Subject: Short adapter cord, campsite outlet to household plug

Hello,

Our customers hire out pitches, berths and site cabins. Their outlets are blue industrial ones, but visitors bring household appliances. We need a short adapter cord with an industrial plug at one end and an earthed household coupling at the other. We expect to sell 30,000 a year at a middle price.

The plug must fit IEC 60309-2 outlets, 16 A, 2P+E, 6 h. That means a shroud 43.5 mm outside, at least 37.9 inside and 36 to 38 long, and pins of 5, 5 and 7 mm on a 17.5 mm circle. The key is 6 mm wide and 3 high, beside the earth pin. The outlet's sprung lid catches a lug about 79 mm behind the rim. The coupling follows CEE 7/3: a recess 39 mm across and 17.5 deep, for 4.8 x 19 mm pins at 19 mm. It must also take flat two-pin charger plugs.

It carries 16 A at 250 V for hours, with terminals warming by 45 K at most. The outlet has its own 16 A breaker and 30 mA device. Earth must connect first and part last. Keep 3 mm between poles and to earth, and withstand 2,000 V for a minute. Each contact should hold a single 4 mm pin with 2 N, yet a whole plug should come out below 50 N.

It lives outdoors, from -25 to 40 °C, and must be splash-proof (IP44) in its outlet, whether the coupling is unused or holds a splash-proof plug. Whatever closes the coupling must not get lost. People will tug the cable: at 80 N it may move 2 mm at most. Nobody should be able to open either end with ordinary tools.

It hangs from the outlet, so keep it under 300 g and 450 mm end to end, with neither end's body over 60 mm across.

Our works moulds cord sets. Its tools have two halves and at most one side core, and wiring is done by hand at a few benches.

Regards

## Design

**What decides the design**

The two mating faces are fixed by standards. What remains is to join them so that water, an 80 N tug and a curious user can't get in, and so that the coupling's springs stay free. The worst cases are 16 A for hours, 80 N on the cable, cold at -25 °C, and a thin-pinned charger plug in contacts made for thick pins.

**1. Mould both ends onto the cable**

Screwed shells can be opened, so they lose at once. Welded half shells can't, but each end would still need a cable seal and a clamp, fitted by hand. I mould both ends in TPU, which bonds to a polyurethane cable jacket. One bond then seals the rear and carries the pull. In the plug it covers 40 mm of jacket: 80 / (π × 9.6 × 40) = 0.07 MPa. In the coupling it covers 61 mm. The price is that a damaged cord is replaced, not repaired.

**2. 2.5 mm² cores, about 145 mm of free cable**

Cores of 1.5 mm² would run at 10.7 A/mm²; 2.5 mm² runs at 6.4. With 0.3 m of each live core at 8 mΩ/m, the pair loses 2 × 0.3 × 0.008 × 16² = 1.2 W, against 2.0 W for the thinner ones. The outlet protects the cord, so it has no fuse.

**3. A rigid carrier for the pins**

Soft plastic alone would let the pins wander off their circle. A glass-filled nylon disc, 36 mm across, holds them in bosses. Each pin has a knurled seat and a collar behind its boss, so the outlet's grip can't draw it out forwards. Three walls keep crimps and cores apart while the melt flows. The earth pin's tip stands 0.5 mm ahead of the live ones.

**4. Two shots for the plug**

In one shot, the plastic outside the crimps would be over 10 mm thick, and would sink and cool slowly. An inner moulding takes up the bulk and leaves the blue body about 4 to 5 mm thick round it. Its waist keys the two together, and its tail becomes the cable sleeve.

The body narrows from 42 mm to a 23 mm waist. Carried straight to the end at 42 mm, it would gain about 32 cm³, or 38 g, and put the cord near 310 g. A knob behind the waist gives the hand a hold. The lug's steep face is 79 mm behind the rim, opposite the key.

**5. Keep the melt off the coupling's springs**

The contacts must move, so they sit in a closed box: a socket insert in front and a snapped-on cover behind. Their conductors have to leave that box. A crimp barrel is far thicker than its strip, and a hole that lets it through leaves a gap for the melt. I use flat blades, 4 mm wide, pressed through slots that are 0.06 mm tight and 2 mm long. The cores are welded to the blades outside. The pockets sit in round towers, whose walls bear the melt pressure as arches.

**6. Contacts that reach past a charger plug's sleeves**

A charger plug's pins are insulated for their first 10 mm, so the contacts grip 11.3 mm below the recess floor. Each contact is a hairpin of 0.7 mm phosphor bronze with 2.7 mm between its leaves. A 4.8 mm pin moves each leaf by 1.03 mm, with an estimated 13.5 N. The stress at the root is 6 × 13.5 × 13.2 / (5 × 0.7²) = 436 MPa, which calls for spring-hard strip. A 4 mm pin gets 8.3 N a leaf, so at a friction of 0.15 it is held with 2 × 8.3 × 0.15 = 2.5 N.

**7. Earth first**

One brass strip forms both earth clips and their blade, so there is no joint between them. A plug 32 mm across its earth strips meets the clips' lead-ins 12.7 mm above the floor. Its pin tips, 19 mm ahead, are then 6.3 mm below the floor, and their rounded ends first touch the live leaves at about 10.6 mm. That is a lead of some 4 mm, less a little for the plug's rounded edge.

**8. A pressed-in cap on a strap**

A sprung lid would close by itself, but a hinge beside the 53 mm cup, with a 3 mm pin and 2.5 mm of wall on each side, adds 8 mm. That makes 61 mm, over the limit, and a spring and pin to fit by hand. A soft cap with strap and ring is one shot. Its bead is squeezed 0.45 mm all round in the coupling's mouth, and the ring is captive on the cable. The user has to remember to press it in, or the unused coupling isn't splash-proof. Whether that will do for visitors is still to be asked of the buyer.

**How the pieces are made**

- Pins: turned from brass bar and knurled. The grade must bear crimping.
- Live contacts and earth bridge: stamped in progressive dies, the contacts then tinned and the bridge nickel plated. Each has one thickness throughout. The bronze lies at 45° on its strip, so that no bend runs along the grain.
- Carrier, insert and cover: injection moulded in flame-retardant PA6, open along the axis, with draft. The insert is unfilled, because its snap bead is stripped off the core.
- Inner moulding, plug body and coupling body: TPU shot round the wired parts, with one side core each. Small pins hold the work central and leave holes in the two outer bodies.
- Cap: one TPE shot. One side pin forms the ring's bore.

**Bought**

- Yellow H07BQ-F 3G2.5 cable, 9.6 mm across, by the drum.

**Assembly**

1. Press the three blades through the cover's slots and snap the insert on.
2. Cut and strip the cable, and thread the cap's ring on.
3. Weld the cores to the blades, earth first, and crimp the loose pins on.
4. Press the pins into the carrier by their collars, and check the wiring.
5. Mould the inner shot, then the blue body.
6. Mould the coupling body and trim the gates.
7. Slide the cap's ring up the sleeve.
8. Test continuity, earth and high voltage, and gauge both faces.

**Check against the brief**

The model below doesn't yet have the two changes that I ask for under the weak spots; both must be in it before any tool is ordered.

- Plug face: met as drawn. Shroud 43.5 mm outside, 38.1 at its narrowest inside and 37 long; pins, key and lug as given. The bore has only 0.2 mm to spare, so the tool must allow for shrinkage and the first plugs must be gauged.
- Coupling face: met for straight plugs, missed for angled ones. Recess 39 mm by 17.5, holes at 19. The side guides are chamfered to let flat plugs by, which is to be tested with plugs at their largest size.
- Length: met, 124 + 145 + 134.5 = about 404 mm, against 450.
- Width: met, 49 mm over the plug's key and lug, 53 mm over the coupling's body, against 60. The soft cap and its strap come on top.
- Mass: about 270 g estimated, against 300, to be weighed.
- 45 K at 16 A: to be tested.
- Earth first: met in the coupling by the sizes above. In the outlet, its own sleeves share in the sequence, so there it isn't shown: their depths have to be set against the earth pin's 0.5 mm lead.
- 3 mm spacing: met by the drawing. The closest bare parts along a surface are the earth and live blades where they leave the cover, 4.5 mm apart. The 2,000 V is to be tested.
- 2 N on a 4 mm pin: 2.5 N calculated, to be tested, also after a thick pin has sat in the hot contact. A 3.8 mm pin would get only 2.1 N.
- Below 50 N to pull out: (4 × 13.5 + 2 × 7) × 0.15 = 10 N calculated, to be tested with a splash-proof plug's collar.
- 80 N with 2 mm of movement: to be tested.
- IP44 and -25 °C: to be tested. An ordinary household plug leaves the coupling open to splashes.
- Not to be opened: there is no screw or nut, and the bodies close over shoulders on insert and carrier. That a screwdriver can't prise these out isn't shown, and is to be tried.
- One side core at most: met for every moulding.
- Middle price, and wiring at a few benches: not costed. Parts, tools and the bench time per cord have to be worked out for 30,000 a year.

**Weak spots: two to mend, two to test, one to accept**

The mouth is 6 mm deep and suits straight plugs; an angled plug's cord may stand on the rim, so that its pins end 19 - 6 = 13 mm below the floor, only 1.7 mm past the grip, and could run hot at 16 A. The mouth must let such plugs seat fully, and still seal on the cap and on splash-proof plugs. That calls for a rim level with the recess and a seal round its outside, where the insert, 48 mm wide over its grooves, leaves only 2.5 mm of wall in the 53 mm cup. The cap's new seal has to be worked out, and the collars of splash-proof plugs measured to see what they can close on. The coupling has no shutter, so a child could push a wire into a live hole; the insert must get one that opens only to two pins together. Its slide and spring need room between the floor and the contacts, where the earth bridge crosses. That room has to be worked out, and so does a slide that thin charger pins can open too. A household plug goes in either way round, so polarity is not kept; the CEE 7/3 face brings that with it. The coupling's soft wall is only 1.9 mm thick round the insert's skirt and under the rating fields; if it cracks in the cold test, the cup must grow and the fields become shallower. The seal against the melt depends on slots held to a few hundredths, so the first trial shots should be cut open there, and the slots tightened if melt has passed.

design.py (build123d, millimetres) builds the pieces and their assembly, and ends with product, the parts list, where each made piece names the folder of its shop programs. Its other words: joins: how the copies of a body hold; after: joints that move first; cables: drawn only; order: each copy with the way it comes from, and how far; show: about six seconds of the product at work; stands: false if it is held, hung or bolted down; along: threaded on before the wire is fixed; limbs: a latch, tab or flap that bends as part of its piece; yearly: how many are made in a year; spec: the ratings, loads, sizes and flows of such a product; harnesses: wires and cables with their ends, holds and runs, cut to length.

FILE: design.py
"""Adapter cord, 16 A 250 V: a blue CEE plug and a capped Type F coupling, both moulded onto a yellow cable."""
from functools import cache
from math import ceil, cos, radians, sin, tan

from build123d import *


# Plug and coupling run along z, from the mouth at z = 0 to the cable. Outlines are (radius, z) or (radius, z, corner radius).
DRAFT, SHUT_OFF, PLAY = 0.6, 3, 0.1

# Cable H07BQ-F 3G2.5
CABLE_D, CABLE_FREE = 9.6, 152
INSIDE = 4  # length over which cores and cable settle inside jacket and sleeve
CORE_D, CORE_FAN = 3.7, 6  # cores, and the length over which they part
PLUG_BOW, COUPLING_BOW = (13, 1), (-7, 7)  # bows that give the earth core 1.5 mm more slack than the others
CORE_LAY = 1.7

# Plug face: IEC 60309-2, 16 A, 2P+E, earth at 6 h
SHROUD_D, SHROUD_BORE, SHROUD_L = 43.5, 38.1, 37  # the standard's least bore is 37.9
KEY_W, KEY_L = 6, 8
PIN_CIRCLE, PIN_ANGLES = 17.5, {"L": 150, "N": 30, "PE": 270}
LIVE_D, LIVE_TIP, EARTH_D, EARTH_TIP, NOSE_SHARE = 5, 0.5, 7, 0, 0.4

# Plug body
FLANGE_D, FLANGE_T = 48, 3
PLUG_GRIP = [(21.3, 40.3, 1), (21.2, 55.5, 4), (10.8, 84, 7), (14.8, 90.5, 1), (14, 100.5, 4), (9, 103)]
LUG_W, LUG_FOOT, LUG_TOP, LUG_Z, LUG_RAMP = 6, 10, 24, 79, 28
PLUG_HOLE_D, PLUG_HOLE_X, PLUG_HOLE_Z = 2, 8, 76

# Pin carrier and the roots of the pins
CARRIER_D, CARRIER_T, BOSS_WALL, BOSS_END = 36, 3, 1.7, 44  # leaves 3.5 mm of body round the rim
CARRIER_FACE, CARRIER_STEP = 33, SHROUD_L + 1.5  # the body's lip closes over the step
CARRIER_BACK = SHROUD_L + CARRIER_T
FIN = [(CARRIER_BACK, 14, 1.8), (54, 13.5, 1.5), (70, 2.5, 1.1)]  # z, reach, thickness
SEAT_OVER, SEAT_LEAD, SEAT_GRIP, COLLAR_OVER, COLLAR_T = 0.2, 0.5, 0.05, 1.8, 1.5
BARREL_D, BARREL_BORE, BARREL_DEPTH, PIN_END = 4.2, 2.4, 6, 52.5

# Inner moulding, whose tail is the plug's cable sleeve
TAIL_D, TAIL_END, PLUG_L = 17.5, 120.5, 124
INNER_FORM = [(16.5, CARRIER_BACK), (16.5, 55), (7.3, 82), (7.3, 86), (10.5, 91), (10.5, 96), (TAIL_D / 2, 99)]
PLUG_STRIP = 84  # where the jacket ends

# Coupling body; x runs through the pin holes, y through the earth clips
CUP_D, CUP_L, NOSE_D, NOSE_L = 53, 33, 47.5, 4
MOUTH_D = 42
MOUTH_DEPTH = 6  # splash collar, for straight plugs: an angled one's cord stands on its rim
GRIP, GRIP_TAIL = (39.5, 9, 34.5, 21), (16, 4, 8, 14)  # width, height of the sides, width of the flats, height
GRIP_END, TAPER_END = 53.5, 73.5
LABEL_W, LABEL_L, LABEL_Z, LABEL_DEPTH = 24, 17, 44.5, 0.6
SLEEVE_D, SLEEVE_KNEE, SLEEVE_TIP_D, COUPLING_L = 17.3, 90, 15.3, 134.5
SLEEVE_HOLE_D, SLEEVE_HOLE_X, SLEEVE_HOLE_Z, SLEEVE_HOLE_PITCH = 2, 4.3, 100.5, 20.5
SLEEVE_HOLE_FLOOR = 3.2  # the four pins of a row bear on the jacket and centre it both ways
COUPLING_STRIP = 73  # where the jacket ends: 6 mm of bond keep water in the first holes from the cores

# Socket face: CEE 7/3 (Type F), for pins 4.8 x 19
RECESS_D, RECESS_DEPTH, POLE_PITCH, ENTRY_D = 39, 17.5, 19, 5.5
GUIDE_GAP, GUIDE_SLOT, CLIP_GAP = 33, 5.2, 29
GUIDE_CHAMFER = 1.3  # lets the noses of an EN 50075 flat plug by

# Socket insert
INSERT_D, GUIDE_WALL, FLOOR_T = 42.8, 2.2, 2
FLOOR = MOUTH_DEPTH + RECESS_DEPTH
FLOOR_BACK = FLOOR + FLOOR_T
GROOVE_W, GROOVE_REACH, GROOVE_WALL, LIP_T = 4, 22.2, 1.9, 1.2  # grooves that house the earth clips and stop them before they yield
SKIRT_WALL, SKIRT_L, BEAD = 1.2, 4, 0.45

# Socket contact of spring-hard CuSn6 strip, with z from the back of the floor
CONTACT_T, CONTACT_R, LEAF_W = 0.7, 1.4, 5
# Middle line from back to tip. A leaf presses on a 3.8 gauge with 7 N, and on a 4.8 pin with 13.5 N at 440 MPa;
# 0.2 further on its tip meets the pocket's wall. The throat lies past a flat plug's 10 mm pin sleeves
LEAF = [(3.85, 22.5), (3.85, 19), (1.62, 9), (2.7, 7)]

# Earth bridge, with z from the back of the floor
BRIDGE_T, BRIDGE_R, BRIDGE_W = 0.8, 0.8, 3.6
# Middle line. A plug spreads each clip by 1.5 with 7 N; the lead-in runs out to the wall, and catches a plug that is 2.5 off centre
CLIP = [(19.2, BRIDGE_T / 2), (19.2, -6), (CLIP_GAP / 2 + 0.05, -12.4), (19.1, -17.6)]

# Rear cover, with z from the back of the floor; its walls bear 20 MPa of melt
COVER_D, COVER_T, GATE_FLAT = 46.6, 2.2, 22.7
BRIDGE_ROOM, BRIDGE_SPAN = 2.1, 2 * CLIP[0][0] + 2
POCKET_D, POCKET_W, TOWER_D, WEB_H = 11.2, 9.2, 16.2, 9.8
CHANNEL_W, CHANNEL_H, CHANNEL_PITCH = 2.8, 4.8, 4.9
POCKET_DEPTH, SPIGOT_H = LEAF[0][1] + CONTACT_T / 2, LEAF[-1][1] - 0.4
FUNNEL, LAND, SLOT_GRIP = 1.5, 2, 0.06
COVER_END = POCKET_DEPTH + FUNNEL + LAND

# Flat blades of contacts and bridge: pressed through the cover's slots, which they shut, and resistance welded to the cores
BLADE_W, BLADE_TIP = 4, 0.6
WELD_CLEAR, WELD_L, WELD_SLANTS = 3, 4.5, {"L": -20, "N": 20, "PE": 20}
BLADE_END = COVER_END + WELD_CLEAR + WELD_L
CONTACT_BLADE = LEAF_W / 2 + PLAY + CONTACT_R + CONTACT_T / 2  # from the middle of the strip
BRIDGE_BLADE = BRIDGE_W / 2 + PLAY + BRIDGE_R + BRIDGE_T / 2

# Cap, with z from its back
CAP_D, CAP_T, TAB_W, TAB_REACH, TAB_R, TAB_T = 50, 2, 34, 31.5, 9, 1.2
STEP_D, STEP_TOP = 41, 6.5
SEAL_D, SEAL_Z, SEAL_RAMP = 43, 4.2, 1.6  # bead that the mouth squeezes by 0.45
DUMMY_D, DUMMY_FLATS, DUMMY_TOP, NOTCH_W, NOTCH_R = 37.5, 31, 11, 5.2, 13
CAP_WALL, PAD_D, PAD_CIRCLE = 1.2, 3.6, 22.5
STRAP_T, RING_D, RING_BORE, RING_T, NUB_D, NUB_GRIP = 1.1, 24, 19.5, 2, 3.2, 0.25
STRAP = [((0, 24, 1), 0, 9), ((1, 30.5, 4), 0, 9), ((2.5, 35, 11.5), -5, 8.5), ((3.5, 39.5, 21), -40, 8), ((1, 45.5, 32.5), -80, 7.5),
         ((-9.4, 52, 38.1), -86, 7), ((-23, 59, 35.5), -86, 7), ((-38, 67.5, 27), -86, 7), ((-49, 75.5, 20.5), -86, 7)]
STRAP_KNEE, CAP_SWING_AXIS, CAP_SWING = STRAP[5][0], (-0.277, -0.692, -0.667), 126.5  # how the strap bends to shut the cap

ALONG_Y = Plane((0, 0, 0), x_dir=(-1, 0, 0), z_dir=(0, 1, 0)).location
PLUG = Pos(-46, 0, (SHROUD_D + KEY_W) / 2) * ALONG_Y * Rot(Z=-4)
COUPLING_AXIS = Pos(46.3, -7, CUP_D / 2) * Rot(Z=-1.3) * ALONG_Y
COUPLING = COUPLING_AXIS * Rot(Z=32)
CAP = Pos(91.5, -28.5, 35) * Rot(-8, -26.5, -20)
RING = CAP.inverse() * COUPLING_AXIS * Pos(Z=TAPER_END + 1) * Rot(Y=-8)
CABLE_BOW = [(-37, 142.5, 25), (-24, 157.5, 25), (-11, 166.5, 25.5), (4, 169.5, 25.5), (19, 166, 25.5), (32, 157, 26), (42, 144.5, 26)]


def polar(r, angle):
    return r * cos(radians(angle)), r * sin(radians(angle))


PINS = {net: polar(PIN_CIRCLE / 2, angle) for net, angle in PIN_ANGLES.items()}
PIN_SIZES = {"L": (LIVE_D, LIVE_TIP), "N": (LIVE_D, LIVE_TIP), "PE": (EARTH_D, EARTH_TIP)}
POLES = [(POLE_PITCH / 2, 0), (-POLE_PITCH / 2, 0)]
BRIDGE = Rot(Z=90)
# Place and thickness of each blade, and where its core starts on the inner face
BLADES = {"L": (Pos(POLE_PITCH / 2, -CONTACT_BLADE), CONTACT_T), "N": (Pos(-POLE_PITCH / 2, -CONTACT_BLADE), CONTACT_T),
          "PE": (BRIDGE * Pos(Y=-BRIDGE_BLADE), BRIDGE_T)}
WELDS = {net: place * Pos(0, (thickness + CORE_D) / 2 - 0.4, FLOOR_BACK + BLADE_END - WELD_L) * Rot(Y=WELD_SLANTS[net])
         for net, (place, thickness) in BLADES.items()}
FROM_Z0 = (Align.CENTER, Align.CENTER, Align.MIN)


def turned(*outline):
    """A solid of revolution about z, closed on the axis at both ends of the outline."""
    with BuildPart() as solid:
        with BuildSketch(Plane.XZ) as section:
            Polygon((0, outline[0][1]), *[corner[:2] for corner in outline], (0, outline[-1][1]), align=None)
            for r, z, radius in (corner for corner in outline if len(corner) == 3):
                fillet(section.vertices().sort_by_distance((r, z, 0))[0], radius)
        revolve(axis=Axis.Z)
    return solid.part


def strip(points, thickness, radius):
    """The section of a strip that is bent along a middle line."""
    with BuildSketch() as section:
        with BuildLine():
            FilletPolyline(*points, radius=radius + thickness / 2)
        trace(line_width=thickness)
    return section.sketch


def core_lines(terminals, angles, jacket, bow):
    """The way of each core from its terminal into the jacket."""
    lines = {}
    for net, terminal in terminals.items():
        first, last = terminal.position, Vector(*polar(CORE_LAY, angles[net]), jacket + INSIDE)
        lead = (last - first).length / 4
        middle = (first + last) / 2 + Vector(bow) * (net == "PE")
        lines[net] = Edge.make_bezier(first, (terminal * Pos(Z=lead)).position, middle, last - (0, 0, lead), last)
    return lines


PLUG_CORES = core_lines({net: Pos(*pin, PIN_END) for net, pin in PINS.items()}, PIN_ANGLES, PLUG_STRIP, PLUG_BOW)
COUPLING_CORES = core_lines(WELDS, {"L": 330, "N": 210, "PE": 90}, COUPLING_STRIP, COUPLING_BOW)


def cable_room(cores, jacket, end):
    """The room that cores and jacket take in a moulding."""
    with BuildPart() as room:
        add(turned((CORE_D / 2, jacket - CORE_FAN), (CABLE_D / 2, jacket), (CABLE_D / 2, end + 30)))
        for line in cores.values():
            for share in (k / 8 for k in range(9)):
                with BuildSketch(Plane(line @ share, x_dir=Vector(0, 1, 0).cross(line % share), z_dir=line % share)):
                    Circle(CORE_D / 2)
            loft()
    return room.part


# ---- Plug


def pin_form(d, tip):
    """Shank, knurled seat, collar and crimp barrel."""
    seat, collar = (d + SEAT_OVER) / 2, (d + COLLAR_OVER) / 2
    return turned((d / 2, tip, NOSE_SHARE * d), (d / 2, SHROUD_L), (seat, SHROUD_L + SEAT_LEAD), (seat, BOSS_END), (collar, BOSS_END),
                  (collar, BOSS_END + COLLAR_T), (BARREL_D / 2, BOSS_END + COLLAR_T), (BARREL_D / 2, PIN_END))


def drilled_pin(d, tip):
    with BuildPart() as pin:
        add(pin_form(d, tip))
        with Locations((0, 0, PIN_END)):
            Hole(BARREL_BORE / 2, BARREL_DEPTH)
    return pin.part


def make_live_pin():
    return drilled_pin(LIVE_D, LIVE_TIP)


def make_earth_pin():
    return drilled_pin(EARTH_D, EARTH_TIP)


def carrier_disc():
    return turned((CARRIER_FACE / 2, SHROUD_L), (CARRIER_FACE / 2, CARRIER_STEP), (CARRIER_D / 2, CARRIER_STEP), (CARRIER_D / 2, CARRIER_BACK, 0.8))


@cache
def make_pin_carrier():
    with BuildPart() as carrier:
        add(carrier_disc())
        # three walls that part the crimps and cores
        with BuildPart(mode=Mode.PRIVATE) as fin:
            for z, reach, thickness in FIN:
                with BuildSketch(Plane.XY.offset(z)):
                    Rectangle(reach, thickness, align=(Align.MIN, Align.CENTER))
            loft(ruled=True)
        with PolarLocations(0, 3, start_angle=90):
            add(fin.part)
        for net, (d, _) in PIN_SIZES.items():
            with BuildSketch(Plane((*PINS[net], CARRIER_BACK))):
                Circle(d / 2 + BOSS_WALL)
            extrude(amount=BOSS_END - CARRIER_BACK, taper=DRAFT)
            with Locations((*PINS[net], BOSS_END)):
                CounterSinkHole((d + SEAT_OVER - SEAT_GRIP) / 2, d / 2 + 0.4)
    return carrier.part


@cache
def wired_carrier():
    """Carrier, pins and cable, as they stand in the mould."""
    with BuildPart() as wired:
        add(make_pin_carrier())
        for net, (d, tip) in PIN_SIZES.items():
            with Locations((*PINS[net], 0)):
                add(pin_form(d, tip))
            with Locations((*PINS[net], CARRIER_BACK)):
                Cylinder(d / 2 + 0.5, BOSS_END - CARRIER_BACK, align=FROM_Z0)
        add(cable_room(PLUG_CORES, PLUG_STRIP, PLUG_L))
    return wired.part


def inner_form():
    return turned(*INNER_FORM, (TAIL_D / 2, TAIL_END, 2), (CABLE_D / 2 + 0.5, PLUG_L))


def make_inner_moulding():
    with BuildPart() as inner:
        add(inner_form())
        add(wired_carrier(), mode=Mode.SUBTRACT)
    return inner.part


def shroud_room():
    mouth = SHROUD_BORE / 2 + SHROUD_L * tan(radians(DRAFT))
    return turned((mouth + 0.7, 0), (mouth, 1.5), (SHROUD_BORE / 2, SHROUD_L, 0.5))


@cache
def plug_form():
    """The outside of the plug body."""
    with BuildPart() as form:
        add(turned((SHROUD_D / 2, 0, 0.5), (SHROUD_D / 2, SHROUD_L, 0.4), (FLANGE_D / 2, SHROUD_L + 0.1, 0.5),
                   (FLANGE_D / 2, SHROUD_L + FLANGE_T, 1), *PLUG_GRIP))
        # key, beside the earth pin
        with BuildPart() as key:
            with BuildSketch():
                SlotCenterPoint((0, 1 - SHROUD_D / 2), (0, -SHROUD_D / 2), KEY_W)
            extrude(amount=KEY_L)
            fillet(key.edges().filter_by(Plane.XY), 0.8)
        # lug that the outlet's lid drops behind
        ramp = (LUG_TOP - LUG_FOOT) / tan(radians(LUG_RAMP))
        for y, z, width, length in ((LUG_FOOT, LUG_Z + 0.5, LUG_W + 1, ramp + 1), (LUG_TOP, LUG_Z, LUG_W, 0.6)):
            with BuildSketch(Plane((0, y, z), x_dir=(1, 0, 0), z_dir=(0, -1, 0))):
                Rectangle(width, length, align=(Align.CENTER, Align.MAX))
        loft()
        # holes left by the pins that centre the inner moulding
        with BuildSketch(Plane.XZ):
            with Locations((PLUG_HOLE_X, PLUG_HOLE_Z), (-PLUG_HOLE_X, PLUG_HOLE_Z)):
                Circle(PLUG_HOLE_D / 2)
        extrude(amount=FLANGE_D / 2, both=True, taper=-1.5, mode=Mode.SUBTRACT)
    return form.part


def make_plug_body():
    """With z from the carrier's face, toward which it shrinks."""
    with BuildPart() as body:
        with Locations((0, 0, -SHROUD_L)):
            add(plug_form())
            add([shroud_room(), carrier_disc(), inner_form()], mode=Mode.SUBTRACT)
    return body.part


# ---- Coupling


@cache
def insert_form():
    """The outside of the socket insert."""
    bore = COVER_D / 2 + PLAY
    with BuildPart() as form:
        # the wall follows guides and grooves, and so keys the insert in the body
        with BuildSketch(Plane.XY.offset(FLOOR)):
            Circle(INSERT_D / 2)
            Rectangle(GUIDE_GAP + 2 * GUIDE_WALL, INSERT_D, mode=Mode.INTERSECT)
            Rectangle(INSERT_D - 1, GUIDE_SLOT + 4)
            RectangleRounded(GROOVE_W + 2 * GROOVE_WALL, 2 * (GROOVE_REACH + GROOVE_WALL + PLAY), GROOVE_WALL)
        extrude(amount=-RECESS_DEPTH, taper=DRAFT)
        # floor, and the skirt whose bead snaps over the cover
        edge, end = FLOOR_BACK + COVER_T, FLOOR_BACK + SKIRT_L
        add(turned((bore + SKIRT_WALL - PLAY, FLOOR, 0.5), (bore + SKIRT_WALL, end), (bore, end), (bore - BEAD, edge + 0.6),
                   (bore - BEAD, edge + 0.3), (bore, edge - PLAY), (bore, FLOOR_BACK)))
    return form.part


def recess_room():
    """The recess, with a slotted guide at each side."""
    with BuildPart() as room:
        with BuildSketch(Plane.XY.offset(FLOOR)) as outline:
            Circle(RECESS_D / 2)
            Rectangle(GUIDE_GAP, RECESS_D, mode=Mode.INTERSECT)
            Rectangle(RECESS_D - 0.6, GUIDE_SLOT)
            chamfer(outline.vertices().group_by(SortBy.DISTANCE)[0], GUIDE_CHAMFER)
        extrude(amount=-RECESS_DEPTH, taper=-DRAFT)
    return room.part


def clip_grooves():
    """The slots in the floor that the earth clips come through; each runs on up the wall, to a lip behind which the tip springs."""
    with BuildPart() as grooves:
        for z, inner in ((FLOOR_BACK, CLIP_GAP / 2 - 1.2), (MOUTH_DEPTH + LIP_T, RECESS_D / 2 - 0.2)):
            draft, lean = ((z - MOUTH_DEPTH - LIP_T) * tan(radians(angle)) for angle in (DRAFT, SHUT_OFF))
            side = [(GROOVE_W / 2 + lean, inner), (GROOVE_W / 2 + lean, RECESS_D / 2 + 0.3), (GROOVE_W / 2 + draft, GROOVE_REACH + draft)]
            with BuildSketch(Plane.XY.offset(z)):
                Polygon(*side, *[(-x, y) for x, y in reversed(side)], align=None)
        loft(ruled=True)
        mirror(about=Plane.XZ)
    return grooves.part


def pocket_outlines(play):
    """The mouths of the two contact pockets: round, so that their walls carry the melt as arches."""
    with BuildSketch() as outlines:
        with Locations(*POLES):
            Circle(POCKET_D / 2 - play)
        with Locations(*POLES):
            Rectangle(POCKET_W - 2 * play, POCKET_D, mode=Mode.INTERSECT)
    return outlines.sketch


def make_socket_insert():
    with BuildPart() as insert:
        add(insert_form())
        add([recess_room(), clip_grooves()], mode=Mode.SUBTRACT)
        # spigots that enter the cover's pockets and trap the contacts
        with BuildSketch(Plane.XY.offset(FLOOR_BACK)):
            add(pocket_outlines(PLAY))
        extrude(amount=SPIGOT_H, taper=1)
        # pin holes, countersunk and drafted
        with Locations(*POLES):
            add(turned((ENTRY_D / 2 + 0.5, FLOOR), (ENTRY_D / 2, FLOOR + 0.5), (ENTRY_D / 2 + 0.1, FLOOR_BACK + SPIGOT_H)), mode=Mode.SUBTRACT)
    return insert.part


def spring_fork(line, thickness, radius, width, blade):
    """A strip bent into two like arms, with a blade bent up from its side."""
    back = line[0][1]
    with BuildPart() as fork:
        with BuildSketch(Plane.XZ):
            add(strip([*[(-x, z) for x, z in reversed(line)], *line], thickness, radius))
        extrude(amount=width / 2, both=True)
        with BuildSketch(Plane.YZ):
            add(strip([(0, back), (-blade, back), (-blade, BLADE_END)], thickness, radius))
        extrude(amount=BLADE_W / 2, both=True)
        chamfer(fork.edges().filter_by(Axis.Y).group_by(Axis.Z)[-1], BLADE_TIP)
    return fork.part


def make_socket_contact():
    return spring_fork(LEAF, CONTACT_T, CONTACT_R, LEAF_W, CONTACT_BLADE)


def make_earth_bridge():
    return spring_fork(CLIP, BRIDGE_T, BRIDGE_R, BRIDGE_W, BRIDGE_BLADE)


def blade_sections(grip):
    with BuildSketch() as sections:
        for place, thickness in BLADES.values():
            with Locations(place):
                Rectangle(BLADE_W - grip, thickness - grip)
    return sections.sketch


@cache
def cover_form():
    """The outside of the rear cover."""
    with BuildPart() as form:
        add(turned((COVER_D / 2, 0), (COVER_D / 2, COVER_T)))
        # flat that keeps the gate's scar off the skirt
        split(bisect_by=Plane.YZ.offset(GATE_FLAT), keep=Keep.BOTTOM)
        # roof over the earth bridge
        with BuildSketch(Plane.XY.offset(COVER_T)):
            RectangleRounded(GROOVE_W + 2 * GROOVE_WALL, BRIDGE_SPAN + 2 * GROOVE_WALL, GROOVE_WALL)
        extrude(amount=BRIDGE_ROOM, taper=3)
        with BuildSketch(Plane.XY.offset(COVER_T)):
            with Locations(*POLES):
                Circle(TOWER_D / 2)
            Rectangle(POLE_PITCH, WEB_H)
        extrude(amount=COVER_END - COVER_T, taper=DRAFT)
    return form.part


def make_rear_cover():
    # pockets, and two channels beside a middle wall, one of them for the earth blade; funnels lead the blades to their slots
    with BuildPart() as pockets:
        with BuildSketch():
            add(pocket_outlines(0))
            with GridLocations(CHANNEL_PITCH, 0, 2, 1):
                Rectangle(CHANNEL_W, CHANNEL_H)
        extrude(amount=COVER_END - LAND, taper=DRAFT)
        with BuildPart(mode=Mode.INTERSECT):
            Cylinder(COVER_D / 2, POCKET_DEPTH, align=FROM_Z0)
            with BuildSketch(Plane.XY.offset(COVER_END - LAND)):
                add(blade_sections(SLOT_GRIP))
            extrude(amount=-FUNNEL, taper=-45)
    with BuildPart() as cover:
        add(cover_form())
        add(pockets.part, mode=Mode.SUBTRACT)
        # slots, tight all round on the blades; with the flat seat on the floor, which the melt presses shut, they keep it out
        with BuildSketch(Plane.XY.offset(COVER_END)):
            add(blade_sections(SLOT_GRIP))
        extrude(amount=-LAND, mode=Mode.SUBTRACT)
        # groove that holds the middle of the earth bridge and leaves its arms room to spring
        with BuildSketch():
            Rectangle(GROOVE_W, BRIDGE_SPAN)
        extrude(amount=BRIDGE_T + PLAY, mode=Mode.SUBTRACT)
        with BuildSketch():
            Rectangle(GROOVE_W, BRIDGE_SPAN)
            Rectangle(GROOVE_W, CHANNEL_H + 2, mode=Mode.SUBTRACT)
        extrude(amount=BRIDGE_ROOM, mode=Mode.SUBTRACT)
    return cover.part


@cache
def wired_insert():
    """Insert, cover, blades and cable, as they stand in the mould."""
    with BuildPart() as wired:
        add(insert_form())
        with Locations((0, 0, FLOOR_BACK)):
            add(cover_form())
            add(turned((COVER_D / 2 + BEAD, 0), (COVER_D / 2 + BEAD, COVER_T + BEAD), (COVER_D / 2 - BEAD, COVER_T + BEAD), (COVER_D / 2 - BEAD, COVER_T)))
        with BuildSketch(Plane.XY.offset(FLOOR_BACK + COVER_END)):
            add(blade_sections(0))
        extrude(amount=BLADE_END - COVER_END)
        add(cable_room(COUPLING_CORES, COUPLING_STRIP, COUPLING_L))
    return wired.part


def mouth_room():
    return turned((MOUTH_D / 2 + 0.4, 0), (MOUTH_D / 2, 0.6), (MOUTH_D / 2 - 0.2, MOUTH_DEPTH))


def grip_section(width, side, flat, height):
    """Two flats, four bevels, and sides that have draft from the parting line."""
    quarter = [(width / 2, 0), (width / 2 - 0.1, side / 2), (flat / 2, height / 2)]
    half = [*quarter, *[(-x, y) for x, y in reversed(quarter[1:])]]
    return [*half, *[(-x, -y) for x, y in half]]


@cache
def coupling_form():
    """The outside of the coupling body."""
    with BuildPart() as form:
        add(turned((NOSE_D / 2, 0, 0.8), (CUP_D / 2, NOSE_L, 1), (CUP_D / 2, CUP_L, 1.5), (SLEEVE_D / 2, CUP_L + 0.5)))
        for z, size in ((CUP_L - 1, GRIP), (GRIP_END, GRIP), (TAPER_END, GRIP_TAIL)):
            with BuildSketch(Plane.XY.offset(z)):
                Polygon(*grip_section(*size), align=None)
        loft(ruled=True)
        add(turned((SLEEVE_D / 2, GRIP_END), (SLEEVE_D / 2, SLEEVE_KNEE), (SLEEVE_TIP_D / 2, COUPLING_L - 0.2, 2.5), (CABLE_D / 2 - 1, COUPLING_L)))
        for side in (1, -1):
            # sunk field for the rating
            with BuildSketch(Plane((0, side * GRIP[3] / 2, LABEL_Z), x_dir=(1, 0, 0), z_dir=(0, side, 0))):
                RectangleRounded(LABEL_W, LABEL_L, 0.8)
            extrude(amount=-LABEL_DEPTH, taper=5, mode=Mode.SUBTRACT)
            # holes left by the pins that centre the cable
            with BuildSketch(Plane((0, side * SLEEVE_HOLE_FLOOR, SLEEVE_HOLE_Z), x_dir=(1, 0, 0), z_dir=(0, side, 0))):
                with GridLocations(2 * SLEEVE_HOLE_X, SLEEVE_HOLE_PITCH, 2, 3):
                    Circle(SLEEVE_HOLE_D / 2)
            extrude(amount=SLEEVE_D / 2, mode=Mode.SUBTRACT)
    return form.part


def make_coupling_body():
    with BuildPart() as body:
        add(coupling_form())
        add([mouth_room(), wired_insert()], mode=Mode.SUBTRACT)
    return body.part


# ---- Cap


def strap_face():
    """The middle face of the strap, from the cap to the ring."""
    root = Plane(RING * Pos(X=-(RING_BORE + RING_D) / 4))
    line = [Vector(0, 0, CAP_T / 2), *[Vector(point) for point, _, _ in STRAP], root.origin]
    across = []
    for before, after, (_, twist, width) in zip(line, line[2:], STRAP):
        way = after - before
        across.append(way.cross(Vector(0, 0, 1)).normalized().rotate(Axis((0, 0, 0), way), twist) * width / 2)
    across.append(root.y_dir * width / 2)
    return Face.make_surface_from_curves(*[Edge.make_spline([p + side * a for p, a in zip(line[1:], across)]) for side in (1, -1)])


def make_cap():
    notch_length = DUMMY_D - 2 * NOTCH_R
    with BuildPart() as cap:
        # flange, and the round step whose bead seals in the coupling's mouth
        add(turned((CAP_D / 2, 0), (CAP_D / 2, CAP_T, 0.6), (STEP_D / 2, CAP_T), (STEP_D / 2, SEAL_Z - SEAL_RAMP), (SEAL_D / 2, SEAL_Z, 0.6),
                   (STEP_D / 2, SEAL_Z + SEAL_RAMP), (STEP_D / 2, STEP_TOP, 0.5)))
        # pull tab
        with BuildSketch() as tab:
            Polygon((TAB_W / 2, -TAB_W / 2), (-TAB_W / 2, -TAB_W / 2), (0, -TAB_REACH), align=None)
            fillet(tab.vertices().sort_by(Axis.Y)[0], TAB_R)
        extrude(amount=TAB_T)
        # dummy of a household plug: two flats for the guides, two notches for the earth clips
        with BuildSketch(Plane.XY.offset(STEP_TOP)):
            Circle(DUMMY_D / 2)
            Rectangle(DUMMY_FLATS, DUMMY_D, mode=Mode.INTERSECT)
            with GridLocations(0, DUMMY_D, 1, 2):
                Rectangle(NOTCH_W, notch_length, mode=Mode.SUBTRACT)
        extrude(amount=DUMMY_TOP - STEP_TOP)
        # cored out between three ribs with ejector pads
        with BuildSketch(Plane.XY.offset(CAP_T)):
            Circle(DUMMY_D / 2 - CAP_WALL)
            Rectangle(DUMMY_FLATS - 2 * CAP_WALL, DUMMY_D, mode=Mode.INTERSECT)
            with GridLocations(NOTCH_W + CAP_WALL, DUMMY_D, 2, 2):
                Rectangle(CAP_WALL, notch_length, mode=Mode.SUBTRACT)
            for angle in (0, 45, 135):
                Rectangle(DUMMY_D, CAP_WALL, rotation=angle, mode=Mode.SUBTRACT)
            with PolarLocations(PAD_CIRCLE / 2, 4, start_angle=45):
                Circle(PAD_D / 2, mode=Mode.SUBTRACT)
        extrude(amount=DUMMY_TOP - CAP_T, mode=Mode.SUBTRACT)
        thicken(strap_face(), STRAP_T / 2, both=True)
        # ring, with nubs that grip the sleeve
        with BuildSketch(Plane(RING).offset(-RING_T / 2)):
            Circle(RING_D / 2)
            Circle(RING_BORE / 2, mode=Mode.SUBTRACT)
            with PolarLocations((SLEEVE_D + NUB_D) / 2 - NUB_GRIP, 6, start_angle=30):
                Circle(NUB_D / 2)
        extrude(amount=RING_T)
    return cap.part


BEHIND_FLOOR = COUPLING * Pos(Z=FLOOR_BACK)

if __name__ == "__main__":
    live_pin, contact = make_live_pin(), make_socket_contact()
    assembly = Compound(children=[
        PLUG * make_pin_carrier(),  # Pin carrier-1
        *[PLUG * Pos(*PINS[net]) * live_pin for net in ("L", "N")],  # Live pin
        PLUG * Pos(*PINS["PE"]) * make_earth_pin(),  # Earth pin-1
        PLUG * make_inner_moulding(),  # Inner moulding-1
        PLUG * Pos(Z=SHROUD_L) * make_plug_body(),  # Plug body-1
        BEHIND_FLOOR * make_rear_cover(),  # Rear cover-1
        *[BEHIND_FLOOR * Pos(*pole) * contact for pole in POLES],  # Socket contact
        BEHIND_FLOOR * BRIDGE * make_earth_bridge(),  # Earth bridge-1
        COUPLING * make_socket_insert(),  # Socket insert-1
        COUPLING * make_coupling_body(),  # Coupling body-1
        CAP * make_cap(),  # Cap-1
    ])


def at(frame, *point):
    return list((frame * Pos(*point)).position)


def way(frame, *direction):
    return at(Rot(*frame.orientation), *direction)


def cut_length(line):
    return ceil(2 * line.length) / 2 + INSIDE


PLUG_BACK, PLUG_FRONT = way(PLUG, 0, 0, 1), way(PLUG, 0, 0, -1)
COUPLING_BACK, COUPLING_FRONT = way(COUPLING, 0, 0, 1), way(COUPLING, 0, 0, -1)
COLOURS = {"L": "brown", "N": "blue", "PE": "green-yellow"}
AMPS = {"L": 16, "N": 16, "PE": 0}
PIN_COPIES = {"L": "Live pin-1", "N": "Live pin-2", "PE": "Earth pin-1"}
CONTACT_COPIES = {"L": "Socket contact-1", "N": "Socket contact-2", "PE": "Earth bridge-1"}

product = {
    "name": "Outdoor adapter cord, CEE plug to Schuko coupling, 16 A 250 V",
    "yearly": 30000,
    "pieces": {
        "Pin carrier": {"folder": "pin_carrier", "material": "PA6-GF30 V0", "finish": "black plastic"},
        "Live pin": {"folder": "live_pin", "material": "brass C260", "finish": "brass"},
        "Earth pin": {"folder": "earth_pin", "material": "brass C260", "finish": "brass"},
        "Inner moulding": {"folder": "inner_moulding", "material": "TPU", "finish": "black plastic"},
        "Plug body": {"folder": "plug_body", "material": "TPU", "finish": "#0a6cf5 plastic"},  # a rigid grade, Shore 70 D, tough at -25 C
        "Rear cover": {"folder": "rear_cover", "material": "PA6-GF30 V0", "finish": "black plastic"},
        "Socket contact": {"folder": "socket_contact", "material": "phosphor bronze", "finish": "tin"},
        "Earth bridge": {"folder": "earth_bridge", "material": "brass C260", "finish": "nickel"},
        "Socket insert": {"folder": "socket_insert", "material": "PA6 V0", "finish": "black plastic"},
        "Coupling body": {"folder": "coupling_body", "material": "TPU", "finish": "black plastic"},
        "Cap": {"folder": "cap", "material": "TPE", "finish": "black plastic"},
    },
    "joins": [
        *[[copy, "Pin carrier-1", "press"] for copy in PIN_COPIES.values()],
        *[["Inner moulding-1", copy, "overmould"] for copy in ("Pin carrier-1", *PIN_COPIES.values())],
        *[["Plug body-1", copy, "overmould"] for copy in ("Pin carrier-1", "Inner moulding-1")],
        *[[copy, "Rear cover-1", "press"] for copy in CONTACT_COPIES.values()],
        ["Rear cover-1", "Socket insert-1", "snap"],
        *[["Coupling body-1", copy, "overmould"] for copy in ("Socket insert-1", "Rear cover-1", *CONTACT_COPIES.values())],
        ["Cap-1", "Coupling body-1", "press"],  # the ring's nubs grip lightly: it can be slid along the sleeve, captive on the cable
    ],
    "limbs": [{"name": "cap", "of": "Cap-1", "box": [[-35, -40, -10], [40, STRAP_KNEE[1], 50]],
               "at": at(CAP, *STRAP_KNEE), "axis": way(CAP, *CAP_SWING_AXIS), "range": [0, CAP_SWING]}],
    "harnesses": [{
        "name": "Cord", "after": "Earth pin-1",
        "ends": {
            **{f"pin {net}": {"on": copy, "drawn": copy, "by": "crimp", "at": at(PLUG, *PINS[net], PIN_END), "out": PLUG_BACK}
               for net, copy in PIN_COPIES.items()},
            **{f"contact {net}": {"on": copy, "by": "weld", "at": at(COUPLING, COUPLING_CORES[net] @ 0), "out": way(COUPLING, COUPLING_CORES[net] % 0)}
               for net, copy in CONTACT_COPIES.items()},
            "plug": {"by": "strip", "at": at(PLUG, 0, 0, PLUG_STRIP + 2 * INSIDE), "along": PLUG_BACK},
            "coupling": {"by": "strip", "at": at(COUPLING, 0, 0, COUPLING_STRIP + 2 * INSIDE), "along": COUPLING_BACK},
        },
        "holds": {
            "tail": {"by": "Inner moulding-1", "at": at(PLUG, 0, 0, TAIL_END), "along": PLUG_BACK},
            "sleeve": {"by": "Coupling body-1", "at": at(COUPLING, 0, 0, COUPLING_L - INSIDE), "along": COUPLING_BACK},
        },
        "runs": [
            *[[f"pin {net}", cut_length(line), at(PLUG, line @ 0.5), "plug"] for net, line in PLUG_CORES.items()],
            ["plug", TAIL_END - PLUG_STRIP - 2 * INSIDE, "tail", CABLE_FREE, *CABLE_BOW, "sleeve", COUPLING_L - COUPLING_STRIP - 3 * INSIDE, "coupling"],
            *[[f"contact {net}", cut_length(line), at(COUPLING, line @ 0.5), "coupling"] for net, line in COUPLING_CORES.items()],
        ],
        "wires": [[net, f"{terminal} {net}.1", f"{jacket}.{k}", f"2.5 mm2 {colour}", AMPS[net]]
                  for terminal, jacket in (("pin", "plug"), ("contact", "coupling")) for k, (net, colour) in enumerate(COLOURS.items(), 1)],
        "cables": [{"kind": "3x2.5 yellow cable H07BQ-F", "d": CABLE_D, "from": "plug", "to": "coupling",
                    "cores": [[net, str(k), str(k), colour, AMPS[net]] for k, (net, colour) in enumerate(COLOURS.items(), 1)]}],
    }],
    "order": [
        {"put": ["Rear cover-1"]},
        {"put": list(CONTACT_COPIES.values()), "from": COUPLING_FRONT, "travel": 40},  # a punch bears on each blade's bend, in line with its slot
        {"put": ["Socket insert-1"], "from": COUPLING_FRONT, "travel": 30},
        # The cores are welded to the free blades, earth first, and crimped to the loose pins; only then are the pins pressed home by their collars
        {"put": list(PIN_COPIES.values()), "from": PLUG_FRONT, "travel": 30},
        {"put": ["Pin carrier-1"], "from": PLUG_FRONT, "travel": 75},
        {"put": ["Inner moulding-1"], "from": PLUG_BACK, "travel": 90},
        {"put": ["Plug body-1"], "from": PLUG_BACK, "travel": 130},
        {"put": ["Coupling body-1"], "from": COUPLING_BACK, "travel": 90},
        {"put": ["Cap-1"], "from": COUPLING_BACK, "travel": 70},  # its ring is threaded on the cable before wiring, and slid up now
    ],
    "show": [{"move": {"cap": CAP_SWING}, "seconds": 2.5}, {"move": {"cap": CAP_SWING}, "seconds": 1}, {"move": {"cap": 0}, "seconds": 2.5}],
    "stands": False,
    "spec": {
        "volts": 250, "amps": 16, "hz": 50, "ka": 6, "watts_lost": 2.3, "grams": 270, "use": "outdoor", "celsius": [-25, 40],
        "ip": 44,  # only with the plug in its outlet, and the coupling capped or holding a splash-proof plug
        "mates": [["Plug body-1", "CEE 16 3 plug", at(PLUG, 0, 0, SHROUD_L), PLUG_FRONT],
                  ["Socket insert-1", "CEE 7/3 socket", at(COUPLING, 0, 0, MOUTH_DEPTH), COUPLING_FRONT]],
        "loads": [{"on": "Inner moulding-1", "newtons": 80, "way": PLUG_BACK, "at": at(PLUG, 0, 0, TAIL_END)},
                  {"on": "Coupling body-1", "newtons": 80, "way": COUPLING_BACK, "at": at(COUPLING, 0, 0, COUPLING_L - INSIDE)}],
    },
}
